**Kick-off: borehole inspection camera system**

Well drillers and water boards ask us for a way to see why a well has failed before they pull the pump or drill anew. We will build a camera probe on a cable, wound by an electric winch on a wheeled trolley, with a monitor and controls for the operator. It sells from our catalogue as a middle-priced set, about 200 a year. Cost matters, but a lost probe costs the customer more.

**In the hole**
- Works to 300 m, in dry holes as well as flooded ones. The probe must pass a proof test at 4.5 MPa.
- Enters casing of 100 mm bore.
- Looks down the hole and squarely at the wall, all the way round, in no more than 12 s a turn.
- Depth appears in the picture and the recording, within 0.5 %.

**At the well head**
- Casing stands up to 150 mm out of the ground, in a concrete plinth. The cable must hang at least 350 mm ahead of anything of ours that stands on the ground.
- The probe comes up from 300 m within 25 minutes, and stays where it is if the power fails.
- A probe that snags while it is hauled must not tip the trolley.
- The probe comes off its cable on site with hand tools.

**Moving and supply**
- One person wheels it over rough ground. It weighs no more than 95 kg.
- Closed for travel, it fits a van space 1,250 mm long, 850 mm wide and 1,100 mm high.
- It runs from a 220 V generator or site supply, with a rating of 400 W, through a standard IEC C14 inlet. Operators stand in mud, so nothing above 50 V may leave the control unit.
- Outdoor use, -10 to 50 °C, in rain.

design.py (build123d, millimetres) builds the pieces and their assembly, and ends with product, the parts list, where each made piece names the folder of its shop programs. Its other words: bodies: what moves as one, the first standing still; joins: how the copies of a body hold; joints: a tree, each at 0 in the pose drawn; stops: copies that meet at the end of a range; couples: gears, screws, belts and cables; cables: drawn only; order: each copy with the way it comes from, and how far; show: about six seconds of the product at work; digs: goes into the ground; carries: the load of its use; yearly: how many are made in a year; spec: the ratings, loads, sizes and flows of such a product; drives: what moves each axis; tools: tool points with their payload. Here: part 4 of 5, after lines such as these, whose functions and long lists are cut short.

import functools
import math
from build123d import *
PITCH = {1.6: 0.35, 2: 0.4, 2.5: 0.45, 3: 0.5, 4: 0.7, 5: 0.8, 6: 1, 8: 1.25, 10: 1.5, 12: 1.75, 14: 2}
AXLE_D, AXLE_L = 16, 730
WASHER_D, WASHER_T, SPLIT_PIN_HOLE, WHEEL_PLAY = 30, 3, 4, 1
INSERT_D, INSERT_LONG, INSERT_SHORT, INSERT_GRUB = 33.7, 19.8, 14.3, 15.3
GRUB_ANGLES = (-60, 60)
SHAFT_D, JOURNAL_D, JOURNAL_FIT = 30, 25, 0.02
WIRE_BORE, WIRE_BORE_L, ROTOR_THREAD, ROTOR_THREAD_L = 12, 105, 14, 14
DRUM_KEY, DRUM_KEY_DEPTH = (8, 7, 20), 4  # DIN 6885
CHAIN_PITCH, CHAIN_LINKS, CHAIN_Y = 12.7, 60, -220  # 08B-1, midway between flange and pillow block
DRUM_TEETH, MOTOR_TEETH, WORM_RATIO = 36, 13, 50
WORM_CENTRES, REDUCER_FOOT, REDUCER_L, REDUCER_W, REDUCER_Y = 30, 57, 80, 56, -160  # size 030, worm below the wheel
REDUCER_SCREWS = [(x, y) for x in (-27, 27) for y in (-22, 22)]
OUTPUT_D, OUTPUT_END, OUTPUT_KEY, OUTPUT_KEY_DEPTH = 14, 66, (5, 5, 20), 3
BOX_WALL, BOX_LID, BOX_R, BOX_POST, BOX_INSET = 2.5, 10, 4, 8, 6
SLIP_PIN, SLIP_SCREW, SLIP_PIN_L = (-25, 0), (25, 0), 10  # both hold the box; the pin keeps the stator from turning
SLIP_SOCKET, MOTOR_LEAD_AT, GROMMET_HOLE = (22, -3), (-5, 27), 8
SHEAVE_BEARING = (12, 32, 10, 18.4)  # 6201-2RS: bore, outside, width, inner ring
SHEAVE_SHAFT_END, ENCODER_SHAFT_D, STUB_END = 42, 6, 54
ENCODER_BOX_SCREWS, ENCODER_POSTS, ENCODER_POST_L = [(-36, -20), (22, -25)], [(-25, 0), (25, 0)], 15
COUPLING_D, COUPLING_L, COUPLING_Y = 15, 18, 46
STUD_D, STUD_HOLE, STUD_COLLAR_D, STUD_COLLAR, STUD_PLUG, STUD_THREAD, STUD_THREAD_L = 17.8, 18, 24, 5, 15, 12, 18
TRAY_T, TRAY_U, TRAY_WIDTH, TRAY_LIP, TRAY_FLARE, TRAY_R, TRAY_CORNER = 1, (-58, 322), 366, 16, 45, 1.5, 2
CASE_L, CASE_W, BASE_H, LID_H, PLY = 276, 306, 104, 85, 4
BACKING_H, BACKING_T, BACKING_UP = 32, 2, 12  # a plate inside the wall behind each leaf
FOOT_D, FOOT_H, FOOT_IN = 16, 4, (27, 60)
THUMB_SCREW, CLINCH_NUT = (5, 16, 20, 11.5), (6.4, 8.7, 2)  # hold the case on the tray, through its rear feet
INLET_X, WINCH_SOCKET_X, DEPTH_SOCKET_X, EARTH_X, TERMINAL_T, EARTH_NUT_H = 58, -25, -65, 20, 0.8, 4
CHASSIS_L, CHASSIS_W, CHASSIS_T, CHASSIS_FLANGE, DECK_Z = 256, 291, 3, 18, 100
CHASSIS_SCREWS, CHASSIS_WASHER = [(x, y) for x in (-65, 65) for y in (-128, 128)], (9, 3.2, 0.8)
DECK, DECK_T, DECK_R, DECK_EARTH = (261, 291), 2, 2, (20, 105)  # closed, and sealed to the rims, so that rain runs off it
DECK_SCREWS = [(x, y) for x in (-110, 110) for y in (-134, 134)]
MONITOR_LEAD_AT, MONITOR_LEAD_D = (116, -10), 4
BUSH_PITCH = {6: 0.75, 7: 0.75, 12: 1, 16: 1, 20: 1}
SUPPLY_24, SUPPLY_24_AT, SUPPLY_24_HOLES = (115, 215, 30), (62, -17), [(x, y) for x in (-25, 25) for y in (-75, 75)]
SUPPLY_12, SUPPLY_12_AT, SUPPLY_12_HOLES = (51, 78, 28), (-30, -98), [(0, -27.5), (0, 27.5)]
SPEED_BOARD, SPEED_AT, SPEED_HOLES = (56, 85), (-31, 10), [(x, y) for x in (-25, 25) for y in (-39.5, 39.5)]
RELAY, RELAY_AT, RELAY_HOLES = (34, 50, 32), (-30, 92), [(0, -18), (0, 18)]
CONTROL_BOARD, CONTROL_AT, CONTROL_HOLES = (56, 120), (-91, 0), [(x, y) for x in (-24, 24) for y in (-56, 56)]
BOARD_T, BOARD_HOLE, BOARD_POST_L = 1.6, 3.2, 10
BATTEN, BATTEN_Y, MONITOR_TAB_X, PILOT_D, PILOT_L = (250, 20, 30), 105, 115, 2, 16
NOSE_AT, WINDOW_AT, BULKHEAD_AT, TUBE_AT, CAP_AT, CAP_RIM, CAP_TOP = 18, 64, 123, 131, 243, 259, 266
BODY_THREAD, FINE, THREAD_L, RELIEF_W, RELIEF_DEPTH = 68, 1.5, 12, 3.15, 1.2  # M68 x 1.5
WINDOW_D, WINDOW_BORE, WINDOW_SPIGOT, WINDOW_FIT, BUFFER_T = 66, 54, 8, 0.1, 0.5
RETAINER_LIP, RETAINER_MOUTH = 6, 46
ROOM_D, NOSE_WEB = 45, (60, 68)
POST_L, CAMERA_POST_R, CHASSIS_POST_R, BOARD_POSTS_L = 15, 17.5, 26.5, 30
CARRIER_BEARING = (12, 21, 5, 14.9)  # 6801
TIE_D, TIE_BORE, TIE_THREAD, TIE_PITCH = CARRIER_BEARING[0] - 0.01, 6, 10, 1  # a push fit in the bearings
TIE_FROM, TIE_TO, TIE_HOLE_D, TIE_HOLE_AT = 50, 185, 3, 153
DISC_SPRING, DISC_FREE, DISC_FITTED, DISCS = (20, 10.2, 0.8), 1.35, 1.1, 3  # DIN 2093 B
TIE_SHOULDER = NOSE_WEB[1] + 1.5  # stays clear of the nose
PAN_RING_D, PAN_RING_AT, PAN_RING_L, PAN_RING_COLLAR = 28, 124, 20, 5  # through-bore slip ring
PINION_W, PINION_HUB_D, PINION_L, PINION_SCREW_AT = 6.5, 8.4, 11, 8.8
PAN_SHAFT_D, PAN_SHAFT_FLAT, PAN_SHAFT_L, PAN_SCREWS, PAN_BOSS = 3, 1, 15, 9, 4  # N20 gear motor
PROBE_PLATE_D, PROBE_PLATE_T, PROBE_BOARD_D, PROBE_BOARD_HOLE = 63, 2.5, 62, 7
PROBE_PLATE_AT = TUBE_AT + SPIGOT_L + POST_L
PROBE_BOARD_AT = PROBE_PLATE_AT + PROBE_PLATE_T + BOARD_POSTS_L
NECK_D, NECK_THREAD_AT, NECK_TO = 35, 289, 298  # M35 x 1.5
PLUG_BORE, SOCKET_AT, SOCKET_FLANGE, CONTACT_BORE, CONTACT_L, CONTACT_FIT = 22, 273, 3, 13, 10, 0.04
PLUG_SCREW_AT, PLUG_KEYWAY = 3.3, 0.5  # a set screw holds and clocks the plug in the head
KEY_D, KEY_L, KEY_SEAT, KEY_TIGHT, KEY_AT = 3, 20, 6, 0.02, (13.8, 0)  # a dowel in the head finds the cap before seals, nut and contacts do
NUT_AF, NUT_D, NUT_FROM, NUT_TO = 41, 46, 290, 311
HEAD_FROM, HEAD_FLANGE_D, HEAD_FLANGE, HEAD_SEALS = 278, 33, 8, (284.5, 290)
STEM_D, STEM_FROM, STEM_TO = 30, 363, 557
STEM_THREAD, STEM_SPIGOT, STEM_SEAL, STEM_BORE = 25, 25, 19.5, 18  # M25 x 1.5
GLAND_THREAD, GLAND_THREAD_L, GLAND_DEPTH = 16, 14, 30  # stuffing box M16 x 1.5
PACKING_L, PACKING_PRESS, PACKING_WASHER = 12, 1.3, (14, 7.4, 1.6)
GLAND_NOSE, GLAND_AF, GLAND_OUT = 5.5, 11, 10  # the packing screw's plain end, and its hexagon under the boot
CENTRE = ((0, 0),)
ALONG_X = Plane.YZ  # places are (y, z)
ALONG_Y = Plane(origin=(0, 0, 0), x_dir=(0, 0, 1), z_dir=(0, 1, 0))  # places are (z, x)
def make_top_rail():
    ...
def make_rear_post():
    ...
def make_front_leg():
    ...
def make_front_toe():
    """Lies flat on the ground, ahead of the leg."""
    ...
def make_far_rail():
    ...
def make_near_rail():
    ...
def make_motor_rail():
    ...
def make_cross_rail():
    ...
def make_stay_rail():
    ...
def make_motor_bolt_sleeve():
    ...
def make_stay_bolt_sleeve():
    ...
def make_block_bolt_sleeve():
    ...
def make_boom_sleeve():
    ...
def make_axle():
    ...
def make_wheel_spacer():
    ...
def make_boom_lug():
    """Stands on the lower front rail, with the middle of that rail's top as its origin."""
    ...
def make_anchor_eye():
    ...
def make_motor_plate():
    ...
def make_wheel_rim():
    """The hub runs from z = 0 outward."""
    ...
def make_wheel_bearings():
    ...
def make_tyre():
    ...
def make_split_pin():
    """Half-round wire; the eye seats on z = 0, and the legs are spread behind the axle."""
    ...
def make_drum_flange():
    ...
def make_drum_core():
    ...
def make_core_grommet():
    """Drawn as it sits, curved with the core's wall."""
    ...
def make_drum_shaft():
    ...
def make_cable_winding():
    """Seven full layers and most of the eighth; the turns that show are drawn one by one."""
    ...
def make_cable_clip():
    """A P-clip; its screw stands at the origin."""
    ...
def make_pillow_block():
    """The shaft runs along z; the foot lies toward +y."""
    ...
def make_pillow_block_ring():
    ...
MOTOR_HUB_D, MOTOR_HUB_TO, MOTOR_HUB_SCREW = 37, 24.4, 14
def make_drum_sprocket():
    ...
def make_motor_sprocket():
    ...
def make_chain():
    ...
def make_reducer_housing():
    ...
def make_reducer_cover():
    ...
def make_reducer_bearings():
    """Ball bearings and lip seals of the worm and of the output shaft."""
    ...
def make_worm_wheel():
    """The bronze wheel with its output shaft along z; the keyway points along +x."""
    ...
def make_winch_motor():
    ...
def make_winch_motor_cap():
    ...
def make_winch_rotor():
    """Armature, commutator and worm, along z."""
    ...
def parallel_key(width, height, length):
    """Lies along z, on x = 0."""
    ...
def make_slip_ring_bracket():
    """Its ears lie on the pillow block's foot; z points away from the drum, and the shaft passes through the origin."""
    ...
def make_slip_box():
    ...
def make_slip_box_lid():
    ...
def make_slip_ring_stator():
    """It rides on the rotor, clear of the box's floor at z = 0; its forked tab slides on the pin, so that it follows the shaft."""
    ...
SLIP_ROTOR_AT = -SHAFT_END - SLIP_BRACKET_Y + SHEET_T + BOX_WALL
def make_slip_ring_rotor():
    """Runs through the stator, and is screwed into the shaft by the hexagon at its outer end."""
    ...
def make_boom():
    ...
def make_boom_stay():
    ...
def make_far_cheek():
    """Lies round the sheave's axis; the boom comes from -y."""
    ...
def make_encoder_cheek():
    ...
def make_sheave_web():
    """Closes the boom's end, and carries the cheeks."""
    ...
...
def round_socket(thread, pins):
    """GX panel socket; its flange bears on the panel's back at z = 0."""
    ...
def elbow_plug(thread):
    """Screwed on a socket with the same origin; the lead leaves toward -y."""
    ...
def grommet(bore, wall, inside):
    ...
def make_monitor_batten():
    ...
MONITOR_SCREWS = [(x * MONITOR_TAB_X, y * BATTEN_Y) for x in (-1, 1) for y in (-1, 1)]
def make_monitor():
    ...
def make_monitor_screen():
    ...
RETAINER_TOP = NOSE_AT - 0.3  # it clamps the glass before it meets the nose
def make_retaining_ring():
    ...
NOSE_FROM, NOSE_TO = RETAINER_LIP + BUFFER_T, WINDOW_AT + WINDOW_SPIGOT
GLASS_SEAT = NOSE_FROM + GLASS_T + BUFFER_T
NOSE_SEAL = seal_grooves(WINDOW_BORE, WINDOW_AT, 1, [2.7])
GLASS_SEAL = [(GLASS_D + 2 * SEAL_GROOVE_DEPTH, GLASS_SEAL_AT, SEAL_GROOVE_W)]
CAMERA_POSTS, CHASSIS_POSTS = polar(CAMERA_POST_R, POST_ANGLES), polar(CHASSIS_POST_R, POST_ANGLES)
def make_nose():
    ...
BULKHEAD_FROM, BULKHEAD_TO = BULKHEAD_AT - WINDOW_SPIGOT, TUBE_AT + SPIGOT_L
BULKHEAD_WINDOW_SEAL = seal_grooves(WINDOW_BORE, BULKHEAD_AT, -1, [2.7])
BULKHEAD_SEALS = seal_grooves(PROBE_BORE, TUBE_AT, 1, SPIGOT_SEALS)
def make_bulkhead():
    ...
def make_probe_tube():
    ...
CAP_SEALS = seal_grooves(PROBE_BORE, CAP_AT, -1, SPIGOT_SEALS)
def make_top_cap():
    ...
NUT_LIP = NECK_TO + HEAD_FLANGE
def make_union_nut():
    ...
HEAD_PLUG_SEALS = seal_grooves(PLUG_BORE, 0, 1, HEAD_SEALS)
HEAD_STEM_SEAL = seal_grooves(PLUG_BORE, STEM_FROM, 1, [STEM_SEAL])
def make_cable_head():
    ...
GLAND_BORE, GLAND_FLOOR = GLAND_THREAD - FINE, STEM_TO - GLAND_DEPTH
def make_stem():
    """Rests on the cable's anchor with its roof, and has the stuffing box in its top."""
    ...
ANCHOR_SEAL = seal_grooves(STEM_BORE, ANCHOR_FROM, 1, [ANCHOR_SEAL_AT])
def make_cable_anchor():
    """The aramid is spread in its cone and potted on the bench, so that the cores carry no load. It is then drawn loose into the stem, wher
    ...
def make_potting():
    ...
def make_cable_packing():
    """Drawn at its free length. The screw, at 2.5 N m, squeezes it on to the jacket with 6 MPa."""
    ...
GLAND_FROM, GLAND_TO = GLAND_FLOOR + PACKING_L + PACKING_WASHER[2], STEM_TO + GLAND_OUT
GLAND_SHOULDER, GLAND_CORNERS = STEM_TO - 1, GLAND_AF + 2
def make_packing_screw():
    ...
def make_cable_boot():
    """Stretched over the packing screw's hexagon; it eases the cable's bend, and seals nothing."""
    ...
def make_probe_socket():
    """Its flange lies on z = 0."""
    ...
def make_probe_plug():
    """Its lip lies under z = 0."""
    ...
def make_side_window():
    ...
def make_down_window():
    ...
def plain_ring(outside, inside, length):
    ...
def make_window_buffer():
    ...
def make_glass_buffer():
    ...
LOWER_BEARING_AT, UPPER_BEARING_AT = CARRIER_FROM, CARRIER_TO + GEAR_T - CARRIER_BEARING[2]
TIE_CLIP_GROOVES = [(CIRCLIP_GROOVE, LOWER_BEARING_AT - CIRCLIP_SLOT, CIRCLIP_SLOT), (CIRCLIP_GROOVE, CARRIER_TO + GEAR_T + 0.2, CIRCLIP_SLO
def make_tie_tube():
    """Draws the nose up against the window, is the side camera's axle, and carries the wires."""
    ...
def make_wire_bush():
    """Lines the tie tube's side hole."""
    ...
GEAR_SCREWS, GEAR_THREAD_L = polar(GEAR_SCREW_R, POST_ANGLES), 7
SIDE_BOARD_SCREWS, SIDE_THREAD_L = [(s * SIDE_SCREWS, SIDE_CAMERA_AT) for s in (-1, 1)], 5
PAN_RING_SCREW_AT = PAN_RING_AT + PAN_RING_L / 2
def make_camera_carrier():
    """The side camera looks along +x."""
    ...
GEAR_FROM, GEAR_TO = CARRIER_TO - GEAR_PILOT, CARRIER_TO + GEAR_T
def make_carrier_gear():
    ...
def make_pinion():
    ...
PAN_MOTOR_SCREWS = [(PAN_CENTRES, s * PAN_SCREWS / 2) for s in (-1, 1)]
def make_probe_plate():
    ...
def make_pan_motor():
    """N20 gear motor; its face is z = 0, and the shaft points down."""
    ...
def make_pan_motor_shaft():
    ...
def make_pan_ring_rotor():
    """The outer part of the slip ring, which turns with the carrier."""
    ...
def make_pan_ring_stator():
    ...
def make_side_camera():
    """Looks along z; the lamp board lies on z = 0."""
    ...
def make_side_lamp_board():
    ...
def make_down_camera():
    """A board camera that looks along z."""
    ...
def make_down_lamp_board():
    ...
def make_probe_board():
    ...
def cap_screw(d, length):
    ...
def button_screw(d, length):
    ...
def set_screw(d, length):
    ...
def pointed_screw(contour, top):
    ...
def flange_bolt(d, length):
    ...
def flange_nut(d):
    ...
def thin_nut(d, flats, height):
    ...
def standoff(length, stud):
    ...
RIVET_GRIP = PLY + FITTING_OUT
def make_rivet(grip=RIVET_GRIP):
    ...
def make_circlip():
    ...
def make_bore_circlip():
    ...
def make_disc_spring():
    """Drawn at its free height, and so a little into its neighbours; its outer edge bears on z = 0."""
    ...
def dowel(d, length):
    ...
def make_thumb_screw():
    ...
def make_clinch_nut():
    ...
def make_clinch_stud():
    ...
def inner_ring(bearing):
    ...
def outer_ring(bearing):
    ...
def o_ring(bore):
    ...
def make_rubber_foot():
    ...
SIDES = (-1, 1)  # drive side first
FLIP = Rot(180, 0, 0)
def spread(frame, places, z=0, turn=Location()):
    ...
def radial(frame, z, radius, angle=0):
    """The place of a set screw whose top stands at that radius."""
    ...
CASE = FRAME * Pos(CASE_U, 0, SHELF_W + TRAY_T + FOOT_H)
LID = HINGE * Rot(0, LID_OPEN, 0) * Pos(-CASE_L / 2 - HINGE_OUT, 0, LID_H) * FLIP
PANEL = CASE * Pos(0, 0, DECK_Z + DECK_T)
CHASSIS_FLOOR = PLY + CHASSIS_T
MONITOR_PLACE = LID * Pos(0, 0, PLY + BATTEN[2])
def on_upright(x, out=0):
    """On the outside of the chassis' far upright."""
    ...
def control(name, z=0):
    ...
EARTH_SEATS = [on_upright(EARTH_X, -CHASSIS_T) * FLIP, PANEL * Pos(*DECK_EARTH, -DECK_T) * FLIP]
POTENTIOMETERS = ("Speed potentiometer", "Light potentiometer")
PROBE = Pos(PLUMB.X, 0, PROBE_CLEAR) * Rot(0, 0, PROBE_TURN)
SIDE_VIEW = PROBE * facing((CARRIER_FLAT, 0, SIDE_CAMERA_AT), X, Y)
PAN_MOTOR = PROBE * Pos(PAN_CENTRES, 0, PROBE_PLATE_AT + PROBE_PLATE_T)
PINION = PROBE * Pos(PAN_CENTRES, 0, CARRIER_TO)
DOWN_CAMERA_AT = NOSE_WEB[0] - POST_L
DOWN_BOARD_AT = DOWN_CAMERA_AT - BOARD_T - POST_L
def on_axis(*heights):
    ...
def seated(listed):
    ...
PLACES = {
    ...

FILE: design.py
    "Rubber foot": spread(CASE, FEET),
    "Thumb screw": spread(CASE, REAR_FEET, -FOOT_H - TRAY_T, FLIP),
    # in the case
    "Chassis": [CASE],
    "Clinch nut": spread(CASE, REAR_FEET, CHASSIS_FLOOR),
    "Chassis washer": spread(CASE, CHASSIS_SCREWS, 0, FLIP),
    "Chassis screw": spread(CASE, CHASSIS_SCREWS, -CHASSIS_WASHER[2], FLIP),
    "Winch supply": [CASE * Pos(*SUPPLY_24_AT, CHASSIS_FLOOR)],
    "Control supply": [CASE * Pos(*SUPPLY_12_AT, CHASSIS_FLOOR)],
    "Stop relay": [CASE * Pos(*RELAY_AT, CHASSIS_FLOOR)],
    "Speed controller": [CASE * Pos(*SPEED_AT, CHASSIS_FLOOR + BOARD_POST_L)],
    "Control board": [CASE * Pos(*CONTROL_AT, CHASSIS_FLOOR + BOARD_POST_L)],
    "Board standoff": spread(CASE, BOARD_POSTS, CHASSIS_FLOOR),
    "Supply screw": spread(CASE, SUPPLY_SCREWS, PLY, FLIP),
    "Unit screw": spread(CASE, UNIT_SCREWS + BOARD_POSTS, PLY, FLIP),
    "Board screw": spread(CASE, BOARD_POSTS, CHASSIS_FLOOR + BOARD_POST_L + BOARD_T),
    "Mains inlet": [on_upright(INLET_X)],
    "Inlet screw": [on_upright(x, 3) for x in INLET_SCREWS_X],
    "Earth stud": [on_upright(EARTH_X)], "Panel earth stud": [PANEL * Pos(*DECK_EARTH) * FLIP],
    "Earth terminal": [EARTH_SEATS[0] * Rot(0, 0, -90), EARTH_SEATS[0] * Pos(0, 0, TERMINAL_T) * Rot(0, 0, 180), EARTH_SEATS[1] * Pos(0, 0, EARTH_NUT_H) * Rot(0, 0, 180)],
    # On the panel a first nut bites into a spot of bare metal, and a second holds the terminal.
    "Earth nut": [EARTH_SEATS[0] * Pos(0, 0, 2 * TERMINAL_T), EARTH_SEATS[1], EARTH_SEATS[1] * Pos(0, 0, EARTH_NUT_H + TERMINAL_T)],
    "Control panel": [CASE * Pos(0, 0, DECK_Z)], "Panel seal": [CASE * Pos(0, 0, DECK_Z)],
    "Panel screw": spread(PANEL, DECK_SCREWS),
    "Stop button": [control("Stop button")],
    "Push button": [control("Start button"), control("Zero button")],
    "Winch switch": [control("Winch switch", -DECK_T)],
    "Pan switch": [control("Pan switch", -DECK_T)],
    "View switch": [control("View switch", -DECK_T)],
    "Potentiometer": [control(name, -DECK_T) for name in POTENTIOMETERS],
    "Knob": [control(name, 1.5) for name in POTENTIOMETERS],
    "Stop button nut": [control("Stop button", -DECK_T) * FLIP],
    "Button nut": [control("Start button", -DECK_T) * FLIP, control("Zero button", -DECK_T) * FLIP, control("Winch switch")],
    "Fuse holder": [control("Fuse holder")],
    "Fuse holder nut": [control("Fuse holder", -DECK_T) * FLIP],
    "Switch nut": [control("Pan switch"), control("View switch")],
    "Potentiometer nut": [control(name) for name in POTENTIOMETERS],
    "Monitor lead grommet": [PANEL * Pos(*MONITOR_LEAD_AT, -DECK_T)],
    "Monitor batten": [LID * Pos(0, side * BATTEN_Y, PLY) for side in SIDES],
    "Monitor": [MONITOR_PLACE], "Monitor screen": [MONITOR_PLACE],
    "Monitor screw": spread(MONITOR_PLACE, MONITOR_SCREWS, 3),
    # the probe's hull
    **{name: [PROBE] for name in ("Retaining ring", "Nose", "Bulkhead", "Probe tube", "Top cap", "Union nut", "Cable head", "Stem", "Cable anchor", "Potting", "Packing screw", "Tie tube")},
    "Down window": on_axis(NOSE_FROM),
    "Glass buffer": on_axis(RETAINER_LIP, GLASS_SEAT - BUFFER_T),
    "Side window": on_axis(WINDOW_AT + BUFFER_T),
    "Window buffer": on_axis(WINDOW_AT, BULKHEAD_AT - BUFFER_T),
    "Glass seal": seated(GLASS_SEAL),
    "Window seal": seated(NOSE_SEAL + BULKHEAD_WINDOW_SEAL),
    "Body seal": seated(BULKHEAD_SEALS + CAP_SEALS),
    "Head seal": seated(HEAD_PLUG_SEALS + HEAD_STEM_SEAL),
    "Anchor seal": seated(ANCHOR_SEAL),
    "Probe socket": on_axis(SOCKET_AT), "Socket circlip": on_axis(SOCKET_AT + SOCKET_FLANGE), "Probe plug": on_axis(HEAD_FROM),
    "Plug set screw": [radial(PROBE, HEAD_FROM + PLUG_SCREW_AT, CONTACT_BORE / 2 - PLUG_KEYWAY + 4)],
    "Head key": spread(PROBE, [KEY_AT], NECK_TO + KEY_SEAT - KEY_L),
    "Cable packing": on_axis(GLAND_FLOOR), "Packing washer": on_axis(GLAND_FLOOR + PACKING_L), "Cable boot": on_axis(STEM_TO),
    # in the probe
    "Disc spring": [PROBE * Pos(0, 0, NOSE_WEB[0] - (k + k % 2) * DISC_FITTED) * (Location() if k % 2 else FLIP) for k in range(DISCS)],
    "Tie nut": [PROBE * Pos(0, 0, NOSE_WEB[0] - DISCS * DISC_FITTED) * FLIP, *on_axis(PROBE_PLATE_AT + PROBE_PLATE_T)],
    "Wire bush": [radial(PROBE, TIE_HOLE_AT, TIE_BORE / 2)],
    "Tie circlip": on_axis(LOWER_BEARING_AT - 1, TIE_CLIP_GROOVES[1][1]),
    "Carrier bearing inner ring": on_axis(LOWER_BEARING_AT, UPPER_BEARING_AT),
    "Carrier bearing outer ring": on_axis(LOWER_BEARING_AT, UPPER_BEARING_AT),
    "Camera carrier": [PROBE], "Carrier gear": [PROBE],
    "Gear screw": spread(PROBE, GEAR_SCREWS, GEAR_TO),
    "Pan slip ring rotor": on_axis(PAN_RING_AT), "Pan slip ring stator": on_axis(PAN_RING_AT),

    "Rotor set screw": [radial(PROBE, PAN_RING_SCREW_AT, PAN_RING_D / 2 + 6)],
    "Stator set screw": [radial(PROBE, PAN_RING_AT + PAN_RING_L + PAN_RING_COLLAR / 2, TIE_D / 2 + 4, 180)],
    "Side camera": [SIDE_VIEW], "Side lamp board": [SIDE_VIEW],
    "Side lamp screw": spread(SIDE_VIEW, [(y, 0) for y, _ in SIDE_BOARD_SCREWS], BOARD_T),
    "Pan motor": [PAN_MOTOR], "Pan motor shaft": [PAN_MOTOR], "Pinion": [PINION],
    "Pinion set screw": [radial(PINION, PINION_SCREW_AT, PAN_SHAFT_FLAT + 3)],
    "Pan motor screw": spread(PROBE, PAN_MOTOR_SCREWS, PROBE_PLATE_AT, FLIP),
    "Probe plate": on_axis(PROBE_PLATE_AT),
    "Plate standoff": spread(PROBE, CHASSIS_POSTS, BULKHEAD_TO),
    "Probe board standoff": spread(PROBE, CHASSIS_POSTS, PROBE_PLATE_AT + PROBE_PLATE_T),
    "Probe board": on_axis(PROBE_BOARD_AT),
    "Camera standoff": spread(PROBE, CAMERA_POSTS, NOSE_WEB[0], FLIP) + spread(PROBE, CAMERA_POSTS, DOWN_CAMERA_AT - BOARD_T, FLIP),
    "Down camera": [PROBE * Pos(0, 0, DOWN_CAMERA_AT) * FLIP],
    "Down lamp board": [PROBE * Pos(0, 0, DOWN_BOARD_AT) * FLIP],
    "Probe board screw": spread(PROBE, CHASSIS_POSTS, PROBE_BOARD_AT + BOARD_T) + spread(PROBE, CAMERA_POSTS, DOWN_BOARD_AT - BOARD_T, FLIP),
}

PANEL_NUTS = {6: (8, 2), 7: (10, 2), 12: (15, 2.5), 16: (19, 2.5), 20: (23, 2.5)}  # flats and height


def panel_nut(bush):
    return thin_nut(bush, *PANEL_NUTS[bush])


def copies(name, part):
    return [place * part for place in PLACES[name]]


if __name__ == "__main__":
    assembly = Compound(children=[
        *copies("Top rail", make_top_rail()),  # Top rail
        *copies("Rear post", make_rear_post()),  # Rear post
        *copies("Front leg", make_front_leg()),  # Front leg
        *copies("Front toe", make_front_toe()),  # Front toe
        *copies("Near rail", make_near_rail()),  # Near rail
        *copies("Far rail", make_far_rail()),  # Far rail
        *copies("Motor rail", make_motor_rail()),  # Motor rail
        *copies("Cross rail", make_cross_rail()),  # Cross rail
        *copies("Stay rail", make_stay_rail()),  # Stay rail
        *copies("Motor bolt sleeve", make_motor_bolt_sleeve()),  # Motor bolt sleeve
        *copies("Block bolt sleeve", make_block_bolt_sleeve()),  # Block bolt sleeve
        *copies("Stay bolt sleeve", make_stay_bolt_sleeve()),  # Stay bolt sleeve
        *copies("Axle", make_axle()),  # Axle
        *copies("Boom lug", make_boom_lug()),  # Boom lug
        *copies("Anchor eye", make_anchor_eye()),  # Anchor eye
        *copies("Wheel spacer", make_wheel_spacer()),  # Wheel spacer
        *copies("Wheel bearings", make_wheel_bearings()),  # Wheel bearings
        *copies("Wheel rim", make_wheel_rim()),  # Wheel rim
        *copies("Tyre", make_tyre()),  # Tyre
        *copies("Wheel washer", plain_ring(WASHER_D, AXLE_D + 1, WASHER_T)),  # Wheel washer
        *copies("Split pin", make_split_pin()),  # Split pin
        *copies("Motor plate", make_motor_plate()),  # Motor plate
        *copies("Motor plate bolt", flange_bolt(6, 40)),  # Motor plate bolt
        *copies("Motor plate nut", flange_nut(6)),  # Motor plate nut
        *copies("Reducer bolt", flange_bolt(6, 12)),  # Reducer bolt
        *copies("Reducer housing", make_reducer_housing()),  # Reducer housing
        *copies("Reducer cover", make_reducer_cover()),  # Reducer cover
        *copies("Reducer bearings", make_reducer_bearings()),  # Reducer bearings
        *copies("Winch motor", make_winch_motor()),  # Winch motor
        *copies("Winch motor cap", make_winch_motor_cap()),  # Winch motor cap
        *copies("Winch rotor", make_winch_rotor()),  # Winch rotor
        *copies("Worm wheel", make_worm_wheel()),  # Worm wheel
        *copies("Output key", parallel_key(*OUTPUT_KEY)),  # Output key
        *copies("Motor sprocket", make_motor_sprocket()),  # Motor sprocket
        *copies("Sprocket set screw", set_screw(6, 10)),  # Sprocket set screw
        *copies("Chain", make_chain()),  # Chain
        *copies("Drum shaft", make_drum_shaft()),  # Drum shaft
        *copies("Drum core", make_drum_core()),  # Drum core
        *copies("Core grommet", make_core_grommet()),  # Core grommet
        *copies("Cable winding", make_cable_winding()),  # Cable winding
        *copies("Drum flange", make_drum_flange()),  # Drum flange
        *copies("Cable clip", make_cable_clip()),  # Cable clip
        *copies("Cable clip screw", button_screw(3, 6)),  # Cable clip screw
        *copies("Drum key", parallel_key(*DRUM_KEY)),  # Drum key
        *copies("Drum sprocket", make_drum_sprocket()),  # Drum sprocket
        *copies("Pillow block", make_pillow_block()),  # Pillow block
        *copies("Pillow block ring", make_pillow_block_ring()),  # Pillow block ring
        *copies("Bearing set screw", set_screw(6, 6)),  # Bearing set screw
        *copies("Pillow block bolt", flange_bolt(10, 55)),  # Pillow block bolt
        *copies("Pillow block nut", flange_nut(10)),  # Pillow block nut
        *copies("Slip ring bracket", make_slip_ring_bracket()),  # Slip ring bracket
        *copies("Slip ring box", make_slip_box()),  # Slip ring box
        *copies("Slip ring box lid", make_slip_box_lid()),  # Slip ring box lid
        *copies("Slip ring stator", make_slip_ring_stator()),  # Slip ring stator
        *copies("Slip ring rotor", make_slip_ring_rotor()),  # Slip ring rotor
        *copies("Slip ring screw", button_screw(3, 6)),  # Slip ring screw
        *copies("Slip ring pin", standoff(SLIP_PIN_L, 6)),  # Slip ring pin
        *copies("Box lid screw", pointed_screw([(0.6, -13), (2.9, -10.7), (2.9, 0), (5.5, 0), (5.5, 1.4), (3.6, 2.4)], 2.4)),  # Box lid screw
        *copies("Motor lead grommet", grommet(GROMMET_HOLE, BOX_WALL, 5.5)),  # Motor lead grommet
        *copies("Winch socket", round_socket(20, 12)),  # Winch socket
        *copies("Winch plug", elbow_plug(20)),  # Winch plug
        *copies("Winch socket nut", panel_nut(20)),  # Winch socket nut
        *copies("Boom", make_boom()),  # Boom
        *copies("Boom sleeve", make_boom_sleeve()),  # Boom sleeve
        *copies("Boom stay", make_boom_stay()),  # Boom stay
        *copies("Boom foot bolt", flange_bolt(8, 50)),  # Boom foot bolt
        *copies("Stay bolt", flange_bolt(8, 40)),  # Stay bolt
        *copies("Boom nut", flange_nut(8)),  # Boom nut
        *copies("Sheave web", make_sheave_web()),  # Sheave web
        *copies("Encoder cheek", make_encoder_cheek()),  # Encoder cheek
        *copies("Far cheek", make_far_cheek()),  # Far cheek
        *copies("Sheave", make_sheave()),  # Sheave
        *copies("Sheave shaft", make_sheave_shaft()),  # Sheave shaft
        *copies("Bearing housing", make_bearing_housing()),  # Bearing housing
        *copies("Sheave bearing outer ring", outer_ring(SHEAVE_BEARING)),  # Sheave bearing outer ring
        *copies("Sheave bearing inner ring", inner_ring(SHEAVE_BEARING)),  # Sheave bearing inner ring
        *copies("Housing screw", button_screw(5, 12)),  # Housing screw
        *copies("Sheave circlip", make_circlip()),  # Sheave circlip
        *copies("Sheave set screw", set_screw(5, 8)),  # Sheave set screw
        *copies("Encoder hood", make_encoder_hood()),  # Encoder hood
        *copies("Encoder box", make_encoder_box()),  # Encoder box
        *copies("Encoder box lid", make_encoder_box_lid()),  # Encoder box lid
        *copies("Encoder box screw", button_screw(4, 10)),  # Encoder box screw
        *copies("Encoder standoff", standoff(ENCODER_POST_L, 6)),  # Encoder standoff
        *copies("Encoder plate", make_encoder_plate()),  # Encoder plate
        *copies("Encoder", make_encoder()),  # Encoder
        *copies("Encoder shaft", make_encoder_shaft()),  # Encoder shaft
        *copies("Coupling", make_coupling()),  # Coupling
        *copies("Encoder screw", button_screw(3, 6)),  # Encoder screw
        *copies("Coupling set screw", set_screw(3, 4)),  # Coupling set screw
        *copies("Depth socket", round_socket(12, 4)),  # Depth socket
        *copies("Depth plug", elbow_plug(12)),  # Depth plug
        *copies("Depth socket nut", panel_nut(12)),  # Depth socket nut
        *copies("Handle stud", make_handle_stud()),  # Handle stud
        *copies("Handle", make_handle()),  # Handle
        *copies("Grip plug", make_grip_plug()),  # Grip plug
        *copies("Handle nut", flange_nut(STUD_THREAD)),  # Handle nut
        *copies("Cross bar", make_cross_bar()),  # Cross bar
        *copies("Shelf arm", make_shelf_arm()),  # Shelf arm
        *copies("Arm plug", make_arm_plug()),  # Arm plug
        *copies("Shelf bar", make_shelf_bar()),  # Shelf bar
        *copies("Tray", make_tray()),  # Tray
        *copies("Case floor", make_case_floor()),  # Case floor
        *copies("Lid top", make_lid_top()),  # Lid top
        *copies("Near wall", make_near_wall()),  # Near wall
        *copies("Hinge wall", make_hinge_wall()),  # Hinge wall
        *copies("Socket wall", make_socket_wall()),  # Socket wall
        *copies("Lock wall", make_lock_wall()),  # Lock wall
        *copies("Lid end", make_lid_end()),  # Lid end
        *copies("Lid side", make_lid_side()),  # Lid side
        *copies("Short edge", make_short_edge()),  # Short edge
        *copies("Long edge", make_long_edge()),  # Long edge
        *copies("Base post", make_base_post()),  # Base post
        *copies("Lid post", make_lid_post()),  # Lid post
        *copies("Short rim", make_short_rim()),  # Short rim
        *copies("Long rim", make_long_rim()),  # Long rim
        *copies("Case corner", make_case_corner()),  # Case corner
        *copies("Edge clamp", make_edge_clamp()),  # Edge clamp
        *copies("Rim clamp", make_rim_clamp()),  # Rim clamp
        *copies("Shell rivet", make_rivet()),  # Shell rivet
        *copies("Hinge rivet", make_rivet(RIVET_GRIP + BACKING_T)),  # Hinge rivet
        *copies("Hinge backing", make_hinge_backing()),  # Hinge backing
        *copies("Lock rivet", make_rivet()),  # Lock rivet
        *copies("Carry handle rivet", make_rivet()),  # Carry handle rivet
        *copies("Hinge base leaf", make_hinge_base_leaf()),  # Hinge base leaf
        *copies("Hinge lid leaf", make_hinge_lid_leaf()),  # Hinge lid leaf
        *copies("Case lock", make_case_lock()),  # Case lock
        *copies("Case hasp", make_case_hasp()),  # Case hasp
        *copies("Carry handle", make_carry_handle()),  # Carry handle
        *copies("Louvre", make_louvre()),  # Louvre
        *copies("Louvre rivet", make_rivet()),  # Louvre rivet
        *copies("Window gasket", make_window_gasket()),  # Window gasket
        *copies("Rubber foot", make_rubber_foot()),  # Rubber foot
        *copies("Thumb screw", make_thumb_screw()),  # Thumb screw
        *copies("Chassis", make_chassis()),  # Chassis
        *copies("Clinch nut", make_clinch_nut()),  # Clinch nut
        *copies("Chassis washer", plain_ring(*CHASSIS_WASHER)),  # Chassis washer
        *copies("Chassis screw", button_screw(3, 8)),  # Chassis screw
        *copies("Winch supply", power_supply(SUPPLY_24, SUPPLY_24_HOLES, 4, 9, 60)),  # Winch supply
        *copies("Control supply", power_supply(SUPPLY_12, SUPPLY_12_HOLES, 3, 5)),  # Control supply
        *copies("Stop relay", make_relay()),  # Stop relay
        *copies("Speed controller", make_speed_controller()),  # Speed controller
        *copies("Control board", make_control_board()),  # Control board
        *copies("Board standoff", standoff(BOARD_POST_L, 0)),  # Board standoff
        *copies("Supply screw", button_screw(4, 6)),  # Supply screw
        *copies("Unit screw", button_screw(3, 6)),  # Unit screw
        *copies("Board screw", button_screw(3, 6)),  # Board screw
        *copies("Mains inlet", make_mains_inlet()),  # Mains inlet
        *copies("Inlet screw", button_screw(3, 6)),  # Inlet screw
        *copies("Earth stud", button_screw(4, 12)),  # Earth stud
        *copies("Panel earth stud", make_clinch_stud()),  # Panel earth stud
        *copies("Earth terminal", make_ring_terminal()),  # Earth terminal
        *copies("Earth nut", flange_nut(4)),  # Earth nut
        *copies("Control panel", make_control_panel()),  # Control panel
        *copies("Panel seal", make_panel_seal()),  # Panel seal
        *copies("Panel screw", button_screw(3, 6)),  # Panel screw
        *copies("Stop button", push_button(16, 22, 30, 20)),  # Stop button
        *copies("Push button", push_button(12, 16, 10, 6)),  # Push button
        *copies("Winch switch", toggle_switch(12, (32, 30, 20), 26, 3)),  # Winch switch
        *copies("Pan switch", toggle_switch(6, (13, 12, 10), 19)),  # Pan switch
        *copies("View switch", toggle_switch(6, (13, 12, 10), 19)),  # View switch
        *copies("Potentiometer", make_potentiometer()),  # Potentiometer
        *copies("Knob", make_knob()),  # Knob
        *copies("Stop button nut", panel_nut(16)),  # Stop button nut
        *copies("Button nut", panel_nut(12)),  # Button nut
        *copies("Fuse holder", make_fuse_holder()),  # Fuse holder
        *copies("Fuse holder nut", panel_nut(12)),  # Fuse holder nut
        *copies("Switch nut", panel_nut(6)),  # Switch nut
        *copies("Potentiometer nut", panel_nut(7)),  # Potentiometer nut
        *copies("Monitor lead grommet", grommet(MONITOR_GROMMET_HOLE, DECK_T, MONITOR_LEAD_D)),  # Monitor lead grommet
        *copies("Monitor batten", make_monitor_batten()),  # Monitor batten
        *copies("Monitor", make_monitor()),  # Monitor
        *copies("Monitor screen", make_monitor_screen()),  # Monitor screen
        *copies("Monitor screw", pointed_screw([(0.2, -16), (3, -12.4), (3, -1.5), (6, 0)], 0)),  # Monitor screw
        *copies("Retaining ring", make_retaining_ring()),  # Retaining ring
        *copies("Nose", make_nose()),  # Nose
        *copies("Bulkhead", make_bulkhead()),  # Bulkhead
        *copies("Probe tube", make_probe_tube()),  # Probe tube
        *copies("Top cap", make_top_cap()),  # Top cap
        *copies("Union nut", make_union_nut()),  # Union nut
        *copies("Cable head", make_cable_head()),  # Cable head
        *copies("Stem", make_stem()),  # Stem
        *copies("Cable anchor", make_cable_anchor()),  # Cable anchor
        *copies("Potting", make_potting()),  # Potting
        *copies("Tie tube", make_tie_tube()),  # Tie tube
        *copies("Down window", make_down_window()),  # Down window
        *copies("Glass buffer", make_glass_buffer()),  # Glass buffer
        *copies("Side window", make_side_window()),  # Side window
        *copies("Window buffer", make_window_buffer()),  # Window buffer
        *copies("Glass seal", o_ring(55)),  # Glass seal
        *copies("Window seal", o_ring(51)),  # Window seal
        *copies("Body seal", o_ring(62)),  # Body seal
        *copies("Head seal", o_ring(19)),  # Head seal
        *copies("Probe socket", make_probe_socket()),  # Probe socket
        *copies("Probe plug", make_probe_plug()),  # Probe plug
        *copies("Socket circlip", make_bore_circlip()),  # Socket circlip
        *copies("Plug set screw", set_screw(3, 4)),  # Plug set screw
        *copies("Head key", dowel(KEY_D, KEY_L)),  # Head key
        *copies("Anchor seal", o_ring(15)),  # Anchor seal
        *copies("Cable packing", make_cable_packing()),  # Cable packing
        *copies("Packing washer", plain_ring(*PACKING_WASHER)),  # Packing washer
        *copies("Packing screw", make_packing_screw()),  # Packing screw
        *copies("Cable boot", make_cable_boot()),  # Cable boot
        *copies("Disc spring", make_disc_spring()),  # Disc spring
        *copies("Tie nut", thin_nut(TIE_THREAD, 16, 5)),  # Tie nut
        *copies("Wire bush", make_wire_bush()),  # Wire bush
        *copies("Tie circlip", make_circlip()),  # Tie circlip
        *copies("Carrier bearing inner ring", inner_ring(CARRIER_BEARING)),  # Carrier bearing inner ring
        *copies("Carrier bearing outer ring", outer_ring(CARRIER_BEARING)),  # Carrier bearing outer ring
        *copies("Camera carrier", make_camera_carrier()),  # Camera carrier
        *copies("Carrier gear", make_carrier_gear()),  # Carrier gear
        *copies("Gear screw", cap_screw(2.5, 12)),  # Gear screw
        *copies("Pan slip ring rotor", make_pan_ring_rotor()),  # Pan slip ring rotor
        *copies("Pan slip ring stator", make_pan_ring_stator()),  # Pan slip ring stator
        *copies("Rotor set screw", set_screw(3, 6)),  # Rotor set screw
        *copies("Stator set screw", set_screw(3, 4)),  # Stator set screw
        *copies("Side camera", make_side_camera()),  # Side camera
        *copies("Side lamp board", make_side_lamp_board()),  # Side lamp board
        *copies("Side lamp screw", cap_screw(2, 6)),  # Side lamp screw
        *copies("Pan motor", make_pan_motor()),  # Pan motor
        *copies("Pan motor shaft", make_pan_motor_shaft()),  # Pan motor shaft
        *copies("Pinion", make_pinion()),  # Pinion
        *copies("Pinion set screw", set_screw(2, 3)),  # Pinion set screw
        *copies("Pan motor screw", cap_screw(1.6, 4)),  # Pan motor screw
        *copies("Probe plate", make_probe_plate()),  # Probe plate
        *copies("Plate standoff", standoff(POST_L, 6)),  # Plate standoff
        *copies("Probe board standoff", standoff(BOARD_POSTS_L, 6)),  # Probe board standoff
        *copies("Probe board", make_probe_board()),  # Probe board
        *copies("Camera standoff", standoff(POST_L, 6)),  # Camera standoff
        *copies("Down camera", make_down_camera()),  # Down camera
        *copies("Down lamp board", make_down_lamp_board()),  # Down lamp board
        *copies("Probe board screw", button_screw(3, 6)),  # Probe board screw
    ])


# ================================================================ product
def each(name, *numbers):
    return [f"{name}-{k}" for k in numbers or range(1, len(PLACES[name]) + 1)]


def every(*names):
    return [copy for name in names for copy in each(name)]


def half(name, which):
    """The base's (0) or the lid's (1) copies of a piece that both have."""
    count = len(PLACES[name]) // 2
    return each(name)[which * count:(which + 1) * count]


def point(frame, at=(0, 0, 0)):
    return [round(v, 3) for v in (frame * Pos(at)).position]


def way(frame, along):
    return [round(v, 6) for v in (frame * Pos(along)).position - frame.position]


def thread(male, d, pitch, start, end, at=CENTRE, plane=Plane.XY):
    return [{"male": male, "d": d, "pitch": pitch, "from": point(plane.location, (x, y, start)), "to": point(plane.location, (x, y, end))} for x, y in at]


def made(material, finish, *names, **more):
    return {name: {"folder": name.lower().replace(" ", "_"), "material": material, "finish": finish, **more} for name in names}


def bought(name, material, finish, grams, **more):
    return {"bought": name, "material": material, "finish": finish, "grams": grams, **more}


def standard(name, finish="stainless steel"):
    return {"bought": name, "finish": finish}


def bought_bolt(d, length, kind="hex flange bolt"):
    grams = round(0.0062 * d * d * (length + 3 * d), 1)
    return bought(f"{kind} M{d} x {length}, class 8.8, zinc plated, DIN 6921", "steel", "zinc steel", grams, threads=thread(True, d, PITCH[d], -length, -max(0, length - 2 * d - 6)))


def bought_nut(d):
    return bought(f"serrated flange nut M{d}, class 8, zinc plated, DIN 6923", "steel", "zinc steel", round(0.012 * d ** 3, 1), threads=thread(False, d, PITCH[d], 0, d))


def bought_panel_nut(bush):
    flats, height = PANEL_NUTS[bush]
    return bought(f"panel nut M{bush} x {BUSH_PITCH[bush]}, {flats} across flats", "brass", "nickel", round(0.0085 * height * (0.866 * flats ** 2 - 0.785 * bush ** 2), 1), threads=thread(False, bush, BUSH_PITCH[bush], 0, height))


def bought_standoff(length):
    return bought(f"brass standoff M3 x {length} with 6 mm stud", "brass", "brass", round(0.2 * length, 1), threads=thread(True, 3, 0.5, 0, -6) + thread(False, 3, 0.5, length, length - 6))


def bush_thread(bush, start, end):
    return thread(True, bush, BUSH_PITCH[bush], start, end)


BLUE, POLISHED, BRUSHED = "#0a62d2 paint", "chrome", "stainless steel"
STEEL, STAINLESS, ALUMINIUM = "mild steel S235", "stainless steel 304", "aluminium 6061-T6"
WHEEL = "pneumatic wheel 2.80/2.50-4, 220 x 80, offset hub, bore 16, 100 kg"
PILLOW_BLOCK = "UCP205 pillow block ball bearing, bore 25"
GEAR_MOTOR_UNIT = "DC gear motor 24 V 250 W 3000 rpm with suppression capacitors, on a self-locking worm reducer size 030, 50:1"
SLIP_RING = "slip ring, 6 ways, 2 A, 30 x 21, with M14 hollow stub, hexagon 13 and forked anti-turn tab"
PAN_SLIP_RING = "through-bore slip ring, 6 ways, 1 A, bore 12, 28 x 25"
SEALED_BEARING = "sealed deep groove ball bearing 6201-2RS, 12 x 32 x 10, greased for life"
ENCODER_UNIT = "incremental rotary encoder, 500 pulses, quadrature, 12 V, body 38, shaft 6"
PAN_MOTOR_UNIT = "micro metal gear motor N20, 12 V, 30 rpm, 15 mm shaft"
HINGE_UNIT = "flight case friction hinge 40 wide, 2 N m, with stop at 103 degrees"
MONITOR_UNIT = "12 inch monitor with video recorder, 1024 x 768, 12 V 12 W"
CIRCLIP = bought("shaft circlip DIN 471 12 x 1, groove 11.5 x 1.1", "spring steel", "blackened steel", 0.5, flexible=True)

PIECES = {
    **made(STEEL, BLUE, "Top rail", "Rear post", "Front leg", "Front toe", "Near rail", "Far rail", "Motor rail", "Cross rail", "Stay rail", "Boom lug", "Anchor eye", "Motor plate",
           "Motor bolt sleeve", "Block bolt sleeve", "Stay bolt sleeve", "Boom sleeve",
           "Drum shaft", "Drum core", "Drum flange", "Slip ring bracket", "Boom", "Boom stay", "Sheave web", "Encoder cheek", "Far cheek", "Encoder hood"),
    **made("structural steel S355", BLUE, "Axle"),
    **made(STEEL, "zinc steel", "Wheel spacer"),
    **made("structural steel S355", "zinc steel", "Probe plate"),
    **made(ALUMINIUM, BLUE, "Sheave", "Bearing housing"),
    **made(ALUMINIUM, "aluminium", "Camera carrier"),
    **made("aluminium 5052-H32", "aluminium", "Encoder plate", "Chassis", "Hinge backing"),
    **made("aluminium 5052-H32", "black paint", "Control panel"),
    **made("aluminium 6063-T6", "aluminium", "Short edge", "Long edge", "Base post", "Lid post", "Short rim", "Long rim"),
    **made("plywood", "#16181a paint", "Case floor", "Lid top", "Near wall", "Hinge wall", "Socket wall", "Lock wall", "Lid end", "Lid side"),
    **made("beech", "beech", "Monitor batten"),
    **made(STAINLESS, POLISHED, "Handle", "Cross bar", "Shelf arm", "Shelf bar", "Tray"),
    **made(STAINLESS, POLISHED, "Handle stud", threads=thread(True, STUD_THREAD, PITCH[STUD_THREAD], STUD_END, STUD_RELIEF[0][1])),
    **made(STAINLESS, BRUSHED, "Sheave shaft", "Cable anchor"),
    **made(STAINLESS, BRUSHED, "Retaining ring", threads=thread(False, BODY_THREAD, FINE, RETAINER_TOP, RETAINER_LIP + RELIEF_W)),
    **made(STAINLESS, BRUSHED, "Nose", threads=thread(True, BODY_THREAD, FINE, NOSE_FROM, NOSE_AT - RELIEF_W)),
    **made(STAINLESS, BRUSHED, "Bulkhead", threads=thread(True, BODY_THREAD, FINE, TUBE_AT + THREAD_L, TUBE_AT + RELIEF_W)),
    **made(STAINLESS, BRUSHED, "Probe tube", threads=thread(False, BODY_THREAD, FINE, TUBE_AT, TUBE_AT + THREAD_L) + thread(False, BODY_THREAD, FINE, CAP_AT, CAP_AT - THREAD_L)),
    **made(STAINLESS, BRUSHED, "Top cap", threads=thread(True, BODY_THREAD, FINE, CAP_AT - THREAD_L, CAP_AT - RELIEF_W) + thread(True, NECK_D, FINE, NECK_TO, NECK_THREAD_AT)),
    **made(STAINLESS, BRUSHED, "Union nut", threads=thread(False, NECK_D, FINE, NUT_FROM, NUT_LIP - RELIEF_W)),
    **made(STAINLESS, BRUSHED, "Cable head", threads=thread(True, STEM_THREAD, FINE, STEM_FROM + THREAD_L, STEM_FROM + RELIEF_W)),
    **made(STAINLESS, BRUSHED, "Stem", threads=thread(False, STEM_THREAD, FINE, STEM_FROM, STEM_FROM + THREAD_L) + thread(False, GLAND_THREAD, FINE, STEM_TO, STEM_TO - GLAND_THREAD_L)),
    **made(STAINLESS, BRUSHED, "Tie tube", threads=thread(True, TIE_THREAD, TIE_PITCH, TIE_FROM, TIE_SHOULDER - 2) + thread(True, TIE_THREAD, TIE_PITCH, TIE_TO, PROBE_PLATE_AT + 2)),
    **made("brass C360", "brass", "Carrier gear", "Pinion"),
    **made("brass C360", "brass", "Packing screw", threads=thread(True, GLAND_THREAD, FINE, GLAND_FROM + GLAND_NOSE, GLAND_SHOULDER)),
    **made("PTFE", "white plastic", "Glass buffer", "Window buffer"),
    **made("FR4", "green plastic", "Control board", "Probe board"),
    **made("FR4", "white plastic", "Side lamp board", "Down lamp board"),
    # wheels and winch
    "Wheel rim": bought(WHEEL, "steel", "#58a818 paint", 820),
    "Wheel bearings": bought(WHEEL, "bearing steel", "steel", 242),
    "Tyre": bought(WHEEL, "rubber", "black rubber", 780),
    "Wheel washer": standard("ISO7089 M16", "zinc steel"),
    "Split pin": bought("opened split pin ISO1234 4 x 25, in 16 mm pin, zinc-plated steel", "mild steel", "zinc steel", 2.9, set=True),
    "Pillow block": bought(PILLOW_BLOCK, "cast iron", BLUE, 715),
    "Pillow block ring": bought(PILLOW_BLOCK, "bearing steel 100Cr6", "bright steel", 86,
                                threads=[t for a in GRUB_ANGLES for t in thread(False, 6, 1, INSERT_D / 2, JOURNAL_D / 2, [(0, INSERT_GRUB)], Plane.YZ.rotated((0, 0, a - 90)))]),
    "Reducer housing": bought(GEAR_MOTOR_UNIT, "aluminium A380", "#1c3a9a paint", 620, threads=thread(False, 6, 1, -REDUCER_FOOT, 11 - REDUCER_FOOT, REDUCER_SCREWS)),
    "Reducer cover": bought(GEAR_MOTOR_UNIT, "aluminium A380", "aluminium", 15),
    "Reducer bearings": bought(GEAR_MOTOR_UNIT, "bearing steel", "black rubber", 130),
    "Worm wheel": bought(GEAR_MOTOR_UNIT, "bronze on steel", "steel", 340),
    "Winch motor": bought(GEAR_MOTOR_UNIT, "steel", "black paint", 1650),
    "Winch motor cap": bought(GEAR_MOTOR_UNIT, "aluminium A380", "black paint", 240),
    "Winch rotor": bought(GEAR_MOTOR_UNIT, "steel", "copper", 1500),
    "Output key": bought("parallel key DIN 6885 A 5 x 5 x 20", "steel C45", "steel", 3.7),
    "Drum key": bought("parallel key DIN 6885 A 8 x 7 x 20", "steel C45", "steel", 8),
    "Motor sprocket": bought(f"sprocket 08B-1, {MOTOR_TEETH} teeth, bore 14, keyway 5", "steel C45", "blackened steel", 240, threads=thread(False, 6, 1, MOTOR_HUB_D / 2, 9.3, [(0, MOTOR_HUB_SCREW)], ALONG_X)),
    "Drum sprocket": bought(f"sprocket 08B-1, {DRUM_TEETH} teeth, bore 25, keyway 8", "steel C45", BLUE, 1030),
    "Chain": bought(f"endless roller chain 08B-1 of {CHAIN_LINKS} links, with its connecting link", "steel", "blackened steel", 530),
    "Cable winding": bought("borehole camera cable 7.2 mm, water-blocked, 2 x 1 mm2 and two screened twisted pairs of 0.25 mm2, 100 ohm, with aramid for 250 kg, 312 m", "polyurethane", "black plastic", 22000),
    "Cable clip": bought("P-clip for 7 mm cable, M3", "stainless steel 304", BRUSHED, 3),
    "Core grommet": bought("rubber grommet for 22 mm hole in an 8 mm wall, bore 19", "rubber", "black rubber", 1.8),
    "Slip ring stator": bought(SLIP_RING, "ABS", "black plastic", 22),
    "Slip ring rotor": bought(SLIP_RING, "brass", "brass", 18, threads=thread(True, ROTOR_THREAD, PITCH[ROTOR_THREAD], -SLIP_ROTOR_AT - 10, -SLIP_ROTOR_AT)),
    # Drilled for shaft and sockets, the two boxes keep off no more than rain and splashes.
    "Slip ring box": bought("sealed ABS box 90 x 56 x 45, IP65, drilled by its supplier", "ABS", "#f2f0ec plastic", 42),
    "Slip ring box lid": bought("lid with gasket for ABS box 90 x 56, drilled by its supplier", "ABS", "#f2f0ec plastic", 19),
    "Motor lead grommet": bought("rubber grommet for 8 mm hole, bore 5.5", "rubber", "black rubber", 0.4),
    # sheave and encoder
    "Sheave bearing outer ring": bought(SEALED_BEARING, "bearing steel", "steel", 27), "Sheave bearing inner ring": bought(SEALED_BEARING, "bearing steel", "steel", 10),
    "Sheave circlip": CIRCLIP,
    "Encoder": bought(ENCODER_UNIT, "aluminium", "aluminium", 85, threads=thread(False, 3, 0.5, 0, 6, ENCODER_SCREWS)),
    "Encoder shaft": bought(ENCODER_UNIT, "stainless steel", BRUSHED, 5),
    "Coupling": bought("flexible beam coupling 15 x 18, bores 6 and 6", "aluminium", "aluminium", 7, threads=thread(False, 3, 0.5, COUPLING_D / 2, ENCODER_SHAFT_D / 2, [(z, 0) for z in COUPLING_SCREWS], ALONG_Y)),
    "Encoder box": bought("sealed ABS box 100 x 58 x 52, IP65, drilled by its supplier", "ABS", "#e9e4d0 plastic", 52),
    "Encoder box lid": bought("lid with gasket for ABS box 100 x 58", "ABS", "#e9e4d0 plastic", 23),
    "Encoder standoff": bought_standoff(ENCODER_POST_L), "Slip ring pin": bought_standoff(SLIP_PIN_L),
    "Winch socket": bought("GX20-12 panel socket, 12 pins, 5 A", "zinc alloy", "nickel", 20, threads=bush_thread(20, 11.5, 0)),
    "Winch plug": bought("GX aviation elbow plug GX20-12, 12 contacts, 8 mm cable, 250 V, 5 A", "zinc alloy", "nickel", 32, threads=thread(False, 20, 1, 5.5, 11.5)),
    "Depth socket": bought("GX12-4 panel socket, 4 pins, 5 A", "zinc alloy", "nickel", 7, threads=bush_thread(12, 11.5, 0)),
    "Depth plug": bought("GX aviation elbow plug GX12-4, 4 contacts, 4 mm cable, 125 V, 5 A", "zinc alloy", "nickel", 11, threads=thread(False, 12, 1, 5.5, 11.5)),
    "Grip plug": bought("ribbed rubber end plug for round tube 22 x 2", "rubber EPDM", "black rubber", 3),
    "Arm plug": bought("ribbed rubber end plug for square tube 20 x 1.5", "rubber EPDM", "black rubber", 3),
    # case
    "Case corner": bought("flight case corner, 36 mm, three rivets", "steel", "chrome", 17),
    "Edge clamp": bought("flight case edge clamp, two rivets", "steel", "chrome", 6),
    "Rim clamp": bought("flight case rim clamp, two rivets", "steel", "chrome", 9),
    "Hinge base leaf": bought(HINGE_UNIT, "steel", "chrome", 30), "Hinge lid leaf": bought(HINGE_UNIT, "steel", "chrome", 16),
    "Case lock": bought("flight case push lock 34 x 27", "steel", "chrome", 22),
    "Case hasp": bought("hasp for flight case push lock", "steel", "chrome", 9),
    "Carry handle": bought("case handle, rivets 100 apart", "PP", "black plastic", 18),
    "Louvre": bought("rain louvre 128 x 22 with insect mesh, rivets 116 apart", "ABS", "black plastic", 6),
    **dict.fromkeys(("Shell rivet", "Lock rivet", "Carry handle rivet", "Louvre rivet"), standard("RIVET 3x6", "aluminium")), "Hinge rivet": standard("RIVET 3x8", "aluminium"),
    "Rubber foot": bought("self-adhesive rubber ring foot 16 x 4, bore 5.5", "rubber", "black rubber", 0.7),
    "Thumb screw": bought("knurled thumb screw M5 x 16, with collar, head 20 x 11.5", "stainless steel 303", BRUSHED, 16.2, threads=thread(True, THUMB_SCREW[0], PITCH[THUMB_SCREW[0]], 0, -THUMB_SCREW[1])),
    "Clinch nut": standard("CLINCH M5", "zinc steel"), "Panel earth stud": standard("STUD M4x15", "zinc steel"),
    "Window gasket": bought("self-adhesive closed-cell foam tape, 5 square, 0.5 m", "EPDM foam", "black rubber", 2),
    "Panel seal": bought("rubber edge channel for 2 mm sheet, 1.1 m, joined to a frame", "rubber EPDM", "black rubber", 20),
    "Winch supply": bought("switching power supply 220 V to 24 V 350 W, 14.6 A, enclosed, with fan", "aluminium", "aluminium", 760, threads=thread(False, 4, 0.7, 0, 5, SUPPLY_24_HOLES)),
    "Control supply": bought("switching power supply 220 V to 12 V 25 W, 2.1 A, enclosed", "aluminium", "aluminium", 200, threads=thread(False, 3, 0.5, 0, 5, SUPPLY_12_HOLES)),
    "Stop relay": bought("power relay, 2 poles, 30 A, 24 V coil with diode", "PBT", "black plastic", 80, threads=thread(False, 3, 0.5, 0, 6, RELAY_HOLES)),
    "Speed controller": bought("PWM motor speed controller 24 V 20 A, with enable input, current output, and its limit on the motor's current set to 14 A", "FR4", "green plastic", 95),
    "Mains inlet": bought("IEC appliance inlet with switch and fuse T4 A, C14, 10 A, screwed, with IP54 sealing kit", "PA6", "black plastic", 28),

    "Earth terminal": bought("ring terminal M4, 1.5 mm2", "copper", "tin", 0.8),
    "Fuse holder": bought("panel fuse holder 12 mm with fuse 5 x 20, T1.6 A, 250 V, IP65", "bakelite", "black plastic", 6, threads=bush_thread(12, -10, 0)),
    "Stop button": bought("emergency stop button 16 mm, latching, 1 NC, 24 V 3 A, IP65", "PC", "red plastic", 18, threads=bush_thread(16, -14, 0)),
    "Push button": bought("panel push button 12 mm, 1 NO, 36 V 2 A, IP65", "brass", "nickel", 8, threads=bush_thread(12, -14, 0)),
    "Winch switch": bought("toggle switch 12 mm, 3 poles, on-off-on, 30 V DC 20 A, IP65", "bakelite", "nickel", 45, threads=bush_thread(12, 9, 0)),
    "Pan switch": bought("toggle switch 6 mm, (on)-off-(on), 30 V 3 A, IP65", "bakelite", "nickel", 5, threads=bush_thread(6, 9, 0)),
    "View switch": bought("toggle switch 6 mm, on-on, 30 V 3 A, IP65", "bakelite", "nickel", 5, threads=bush_thread(6, 9, 0)),
    "Potentiometer": bought("potentiometer 16 mm, 10 k linear, 6 mm knurled shaft, IP65", "steel", "zinc steel", 7, threads=bush_thread(7, 6.5, 0)),
    "Knob": bought("push-on control knob 25 x 15, for 6 mm knurled shaft", "ABS", "black plastic", 4),
    "Monitor lead grommet": bought("split sealing grommet for 10 mm hole and 4 mm cable, IP65", "rubber", "black rubber", 0.7),
    "Monitor": bought(MONITOR_UNIT, "ABS", "black plastic", 850), "Monitor screen": bought(MONITOR_UNIT, "glass", "#1c2c3c plastic", 300),
    "Board standoff": bought("brass standoff M3 x 10, tapped through", "brass", "brass", 1.6, threads=thread(False, 3, 0.5, 0, BOARD_POST_L)),
    # probe
    "Side window": bought("precision quartz glass tube 66 x 54 x 58, bore ground to H8, ends ground, with polished lead-ins of 20 degrees", "glass", "clear", 144),
    "Down window": bought("toughened sight glass 56 x 12, with polished lead-ins of 20 degrees", "glass", "clear", 74),
    "Glass seal": standard("ORING 55x2", "black rubber"), "Window seal": standard("ORING 51x2", "black rubber"),
    "Body seal": standard("ORING 62x2", "black rubber"), "Head seal": standard("ORING 19x2", "black rubber"), "Anchor seal": standard("ORING 15x2", "black rubber"),
    "Probe socket": bought("push-in pressure bulkhead connector for a 13 mm bore, with O-ring and peg, 6 pins, 2 A, 100 bar", "PEEK", "black plastic", 6),
    "Probe plug": bought("push-in connector insert for a 13 mm bore, with O-ring, 6 contacts, 2 A", "PEEK", "black plastic", 5),
    "Socket circlip": bought("bore circlip DIN 472 22 x 1, groove 23 x 1.1", "stainless spring steel", BRUSHED, 1, flexible=True),
    "Head key": standard("ISO2338 3x20"),
    "Cable packing": bought("packing sleeve for 7.2 mm cable in a 14.5 mm stuffing box, 100 bar", "rubber NBR", "black rubber", 1.8),
    "Packing washer": bought("washer DIN 125 M7, 7.4 x 14 x 1.6", "stainless steel", BRUSHED, 1.4),
    "Cable boot": bought("rubber bend-relief boot 18 x 24 for 7 mm cable", "rubber EPDM", "black rubber", 2.5),
    "Disc spring": bought("disc spring DIN 2093 B, 20 x 10.2 x 0.8, 748 N", "spring steel 51CrV4", "blackened steel", 1.46, flexible=True),
    "Potting": bought("epoxy potting resin", "epoxy", "black plastic", 2),
    "Carrier bearing inner ring": standard("BEARING 6801", "steel"), "Carrier bearing outer ring": standard("BEARING 6801", "steel"),
    "Tie circlip": CIRCLIP,
    "Wire bush": bought("silicone wire bush 3.2 x 2.2 x 4", "silicone", "white plastic", 0.02),
    "Pan slip ring rotor": bought(PAN_SLIP_RING, "ABS", "black plastic", 12),
    "Pan slip ring stator": bought(PAN_SLIP_RING, "brass", "brass", 14, threads=thread(False, 3, 0.5, -10, -TIE_D / 2, [(0, PAN_RING_L + PAN_RING_COLLAR / 2)], ALONG_X)),
    "Pan motor": bought(PAN_MOTOR_UNIT, "steel", "zinc steel", 8.5, threads=thread(False, 1.6, 0.35, 0, 1.5, [(0, y) for _, y in PAN_MOTOR_SCREWS])),
    "Pan motor shaft": bought(PAN_MOTOR_UNIT, "steel", "steel", 1.5),
    "Side camera": bought("colour camera module 14 x 14, 1200 lines, 90 degree lens, 12 V 1 W", "ABS", "black plastic", 6),
    "Down camera": bought("colour board camera, round 42 mm, 1/3 inch, 1200 lines, 120 degree lens, 12 V 1 W", "FR4", "black plastic", 16),
    "Plate standoff": bought_standoff(POST_L), "Camera standoff": bought_standoff(POST_L), "Probe board standoff": bought_standoff(BOARD_POSTS_L),
    # Screws and nuts. On trolley and probe, a machine screw with no serrated flange or nut has a dry locking patch;
    # the tie nuts, the slip ring's stub, the retaining ring and the stem get medium thread lock; the tube's two threads and the union nut get anti-seize paste.
    "Reducer bolt": bought_bolt(6, 12, "serrated hex flange bolt"), "Motor plate bolt": bought_bolt(6, 40), "Stay bolt": bought_bolt(8, 40), "Boom foot bolt": bought_bolt(8, 50), "Pillow block bolt": bought_bolt(10, 55),
    "Earth nut": bought_nut(4), "Motor plate nut": bought_nut(6), "Boom nut": bought_nut(8), "Pillow block nut": bought_nut(10), "Handle nut": bought_nut(STUD_THREAD),
    "Switch nut": bought_panel_nut(6), "Potentiometer nut": bought_panel_nut(7), "Button nut": bought_panel_nut(12), "Depth socket nut": bought_panel_nut(12), "Fuse holder nut": bought_panel_nut(12),
    "Stop button nut": bought_panel_nut(16), "Winch socket nut": bought_panel_nut(20),
    "Tie nut": standard("ISO4035 M10x1"),
    **dict.fromkeys(("Encoder screw", "Cable clip screw", "Unit screw", "Board screw", "Inlet screw", "Panel screw", "Probe board screw", "Slip ring screw"), standard("ISO7380 M3x6")),
    "Chassis screw": standard("ISO7380 M3x8"), "Encoder box screw": standard("ISO7380 M4x10"), "Earth stud": standard("ISO7380 M4x12"),
    "Supply screw": standard("ISO7380 M4x6"), "Housing screw": standard("ISO7380 M5x12"),
    "Chassis washer": bought("large washer ISO 7093 M3, 3.2 x 9 x 0.8", "stainless steel", BRUSHED, 0.3),
    "Pan motor screw": standard("ISO4762 M1.6x4"), "Side lamp screw": standard("ISO4762 M2x6"), "Gear screw": standard("ISO4762 M2.5x12"),
    "Pinion set screw": standard("ISO4026 M2x3"), "Coupling set screw": standard("ISO4026 M3x4"), "Stator set screw": standard("ISO4026 M3x4"), "Plug set screw": standard("ISO4026 M3x4"),
    "Rotor set screw": standard("ISO4026 M3x6"),
    "Sheave set screw": standard("ISO4026 M5x8"), "Bearing set screw": standard("ISO4026 M6x6", "blackened steel"), "Sprocket set screw": standard("ISO4026 M6x10", "blackened steel"),
    "Box lid screw": standard("TAPPING 2.9x13"), "Monitor screw": standard("WOOD 3x16", "zinc steel"),
}

SHELL_PIECES = ("Short edge", "Long edge", "Short rim", "Long rim", "Case corner", "Edge clamp", "Rim clamp", "Shell rivet", "Hinge rivet", "Hinge backing", "Lock rivet")
BODIES = {
    "frame": ["Cross rail-1"],
    "near wheel": ["Wheel rim-1", "Tyre-1"],
    "far wheel": ["Wheel rim-2", "Tyre-2"],
    "drum": every("Drum shaft", "Drum core", "Core grommet", "Drum flange", "Cable winding", "Cable clip", "Cable clip screw", "Drum key", "Drum sprocket", "Pillow block ring", "Bearing set screw", "Slip ring rotor"),
    "reducer output": every("Worm wheel", "Output key", "Motor sprocket", "Sprocket set screw"),
    "winch rotor": every("Winch rotor"),
    "sheave": every("Sheave", "Sheave shaft", "Sheave bearing inner ring", "Sheave circlip", "Sheave set screw", "Coupling", "Coupling set screw", "Encoder shaft"),
    "lid": every("Lid top", "Lid end", "Lid side", "Lid post", "Hinge lid leaf", "Case hasp", "Monitor batten", "Monitor", "Monitor screen", "Monitor screw") + [c for name in SHELL_PIECES for c in half(name, 1)],
    "probe": every("Tie tube", "Retaining ring", "Nose", "Bulkhead", "Probe tube", "Top cap", "Union nut", "Cable head", "Stem", "Cable anchor", "Potting", "Down window", "Glass buffer", "Side window",
                   "Window buffer", "Glass seal", "Window seal", "Body seal", "Head seal", "Probe socket", "Socket circlip", "Probe plug", "Plug set screw", "Head key", "Anchor seal",
                   "Cable packing", "Packing washer", "Packing screw", "Cable boot", "Disc spring", "Tie nut", "Tie circlip", "Wire bush", "Carrier bearing inner ring",
                   "Pan slip ring stator", "Stator set screw", "Pan motor", "Pan motor screw", "Probe plate", "Plate standoff", "Probe board standoff", "Probe board", "Camera standoff",
                   "Down camera", "Down lamp board", "Probe board screw"),
    "side camera": every("Camera carrier", "Carrier gear", "Gear screw", "Carrier bearing outer ring", "Pan slip ring rotor", "Rotor set screw", "Side camera", "Side lamp board", "Side lamp screw"),
    "pinion": every("Pinion", "Pinion set screw", "Pan motor shaft"),
}


def joined(how, *pairs):
    return [[a, b, how] for a, b in pairs]


SHELL_PANELS = [("Case floor-1", every("Near wall", "Hinge wall", "Socket wall", "Lock wall")), ("Lid top-1", ["Lid end-1", "Lid side-1", "Lid end-2", "Lid side-2"])]


def by_side(kind, which):
    """A shell's edges or rims, in the order of its sides."""
    return [copy for pair in zip(half(f"Short {kind}", which), half(f"Long {kind}", which)) for copy in pair]
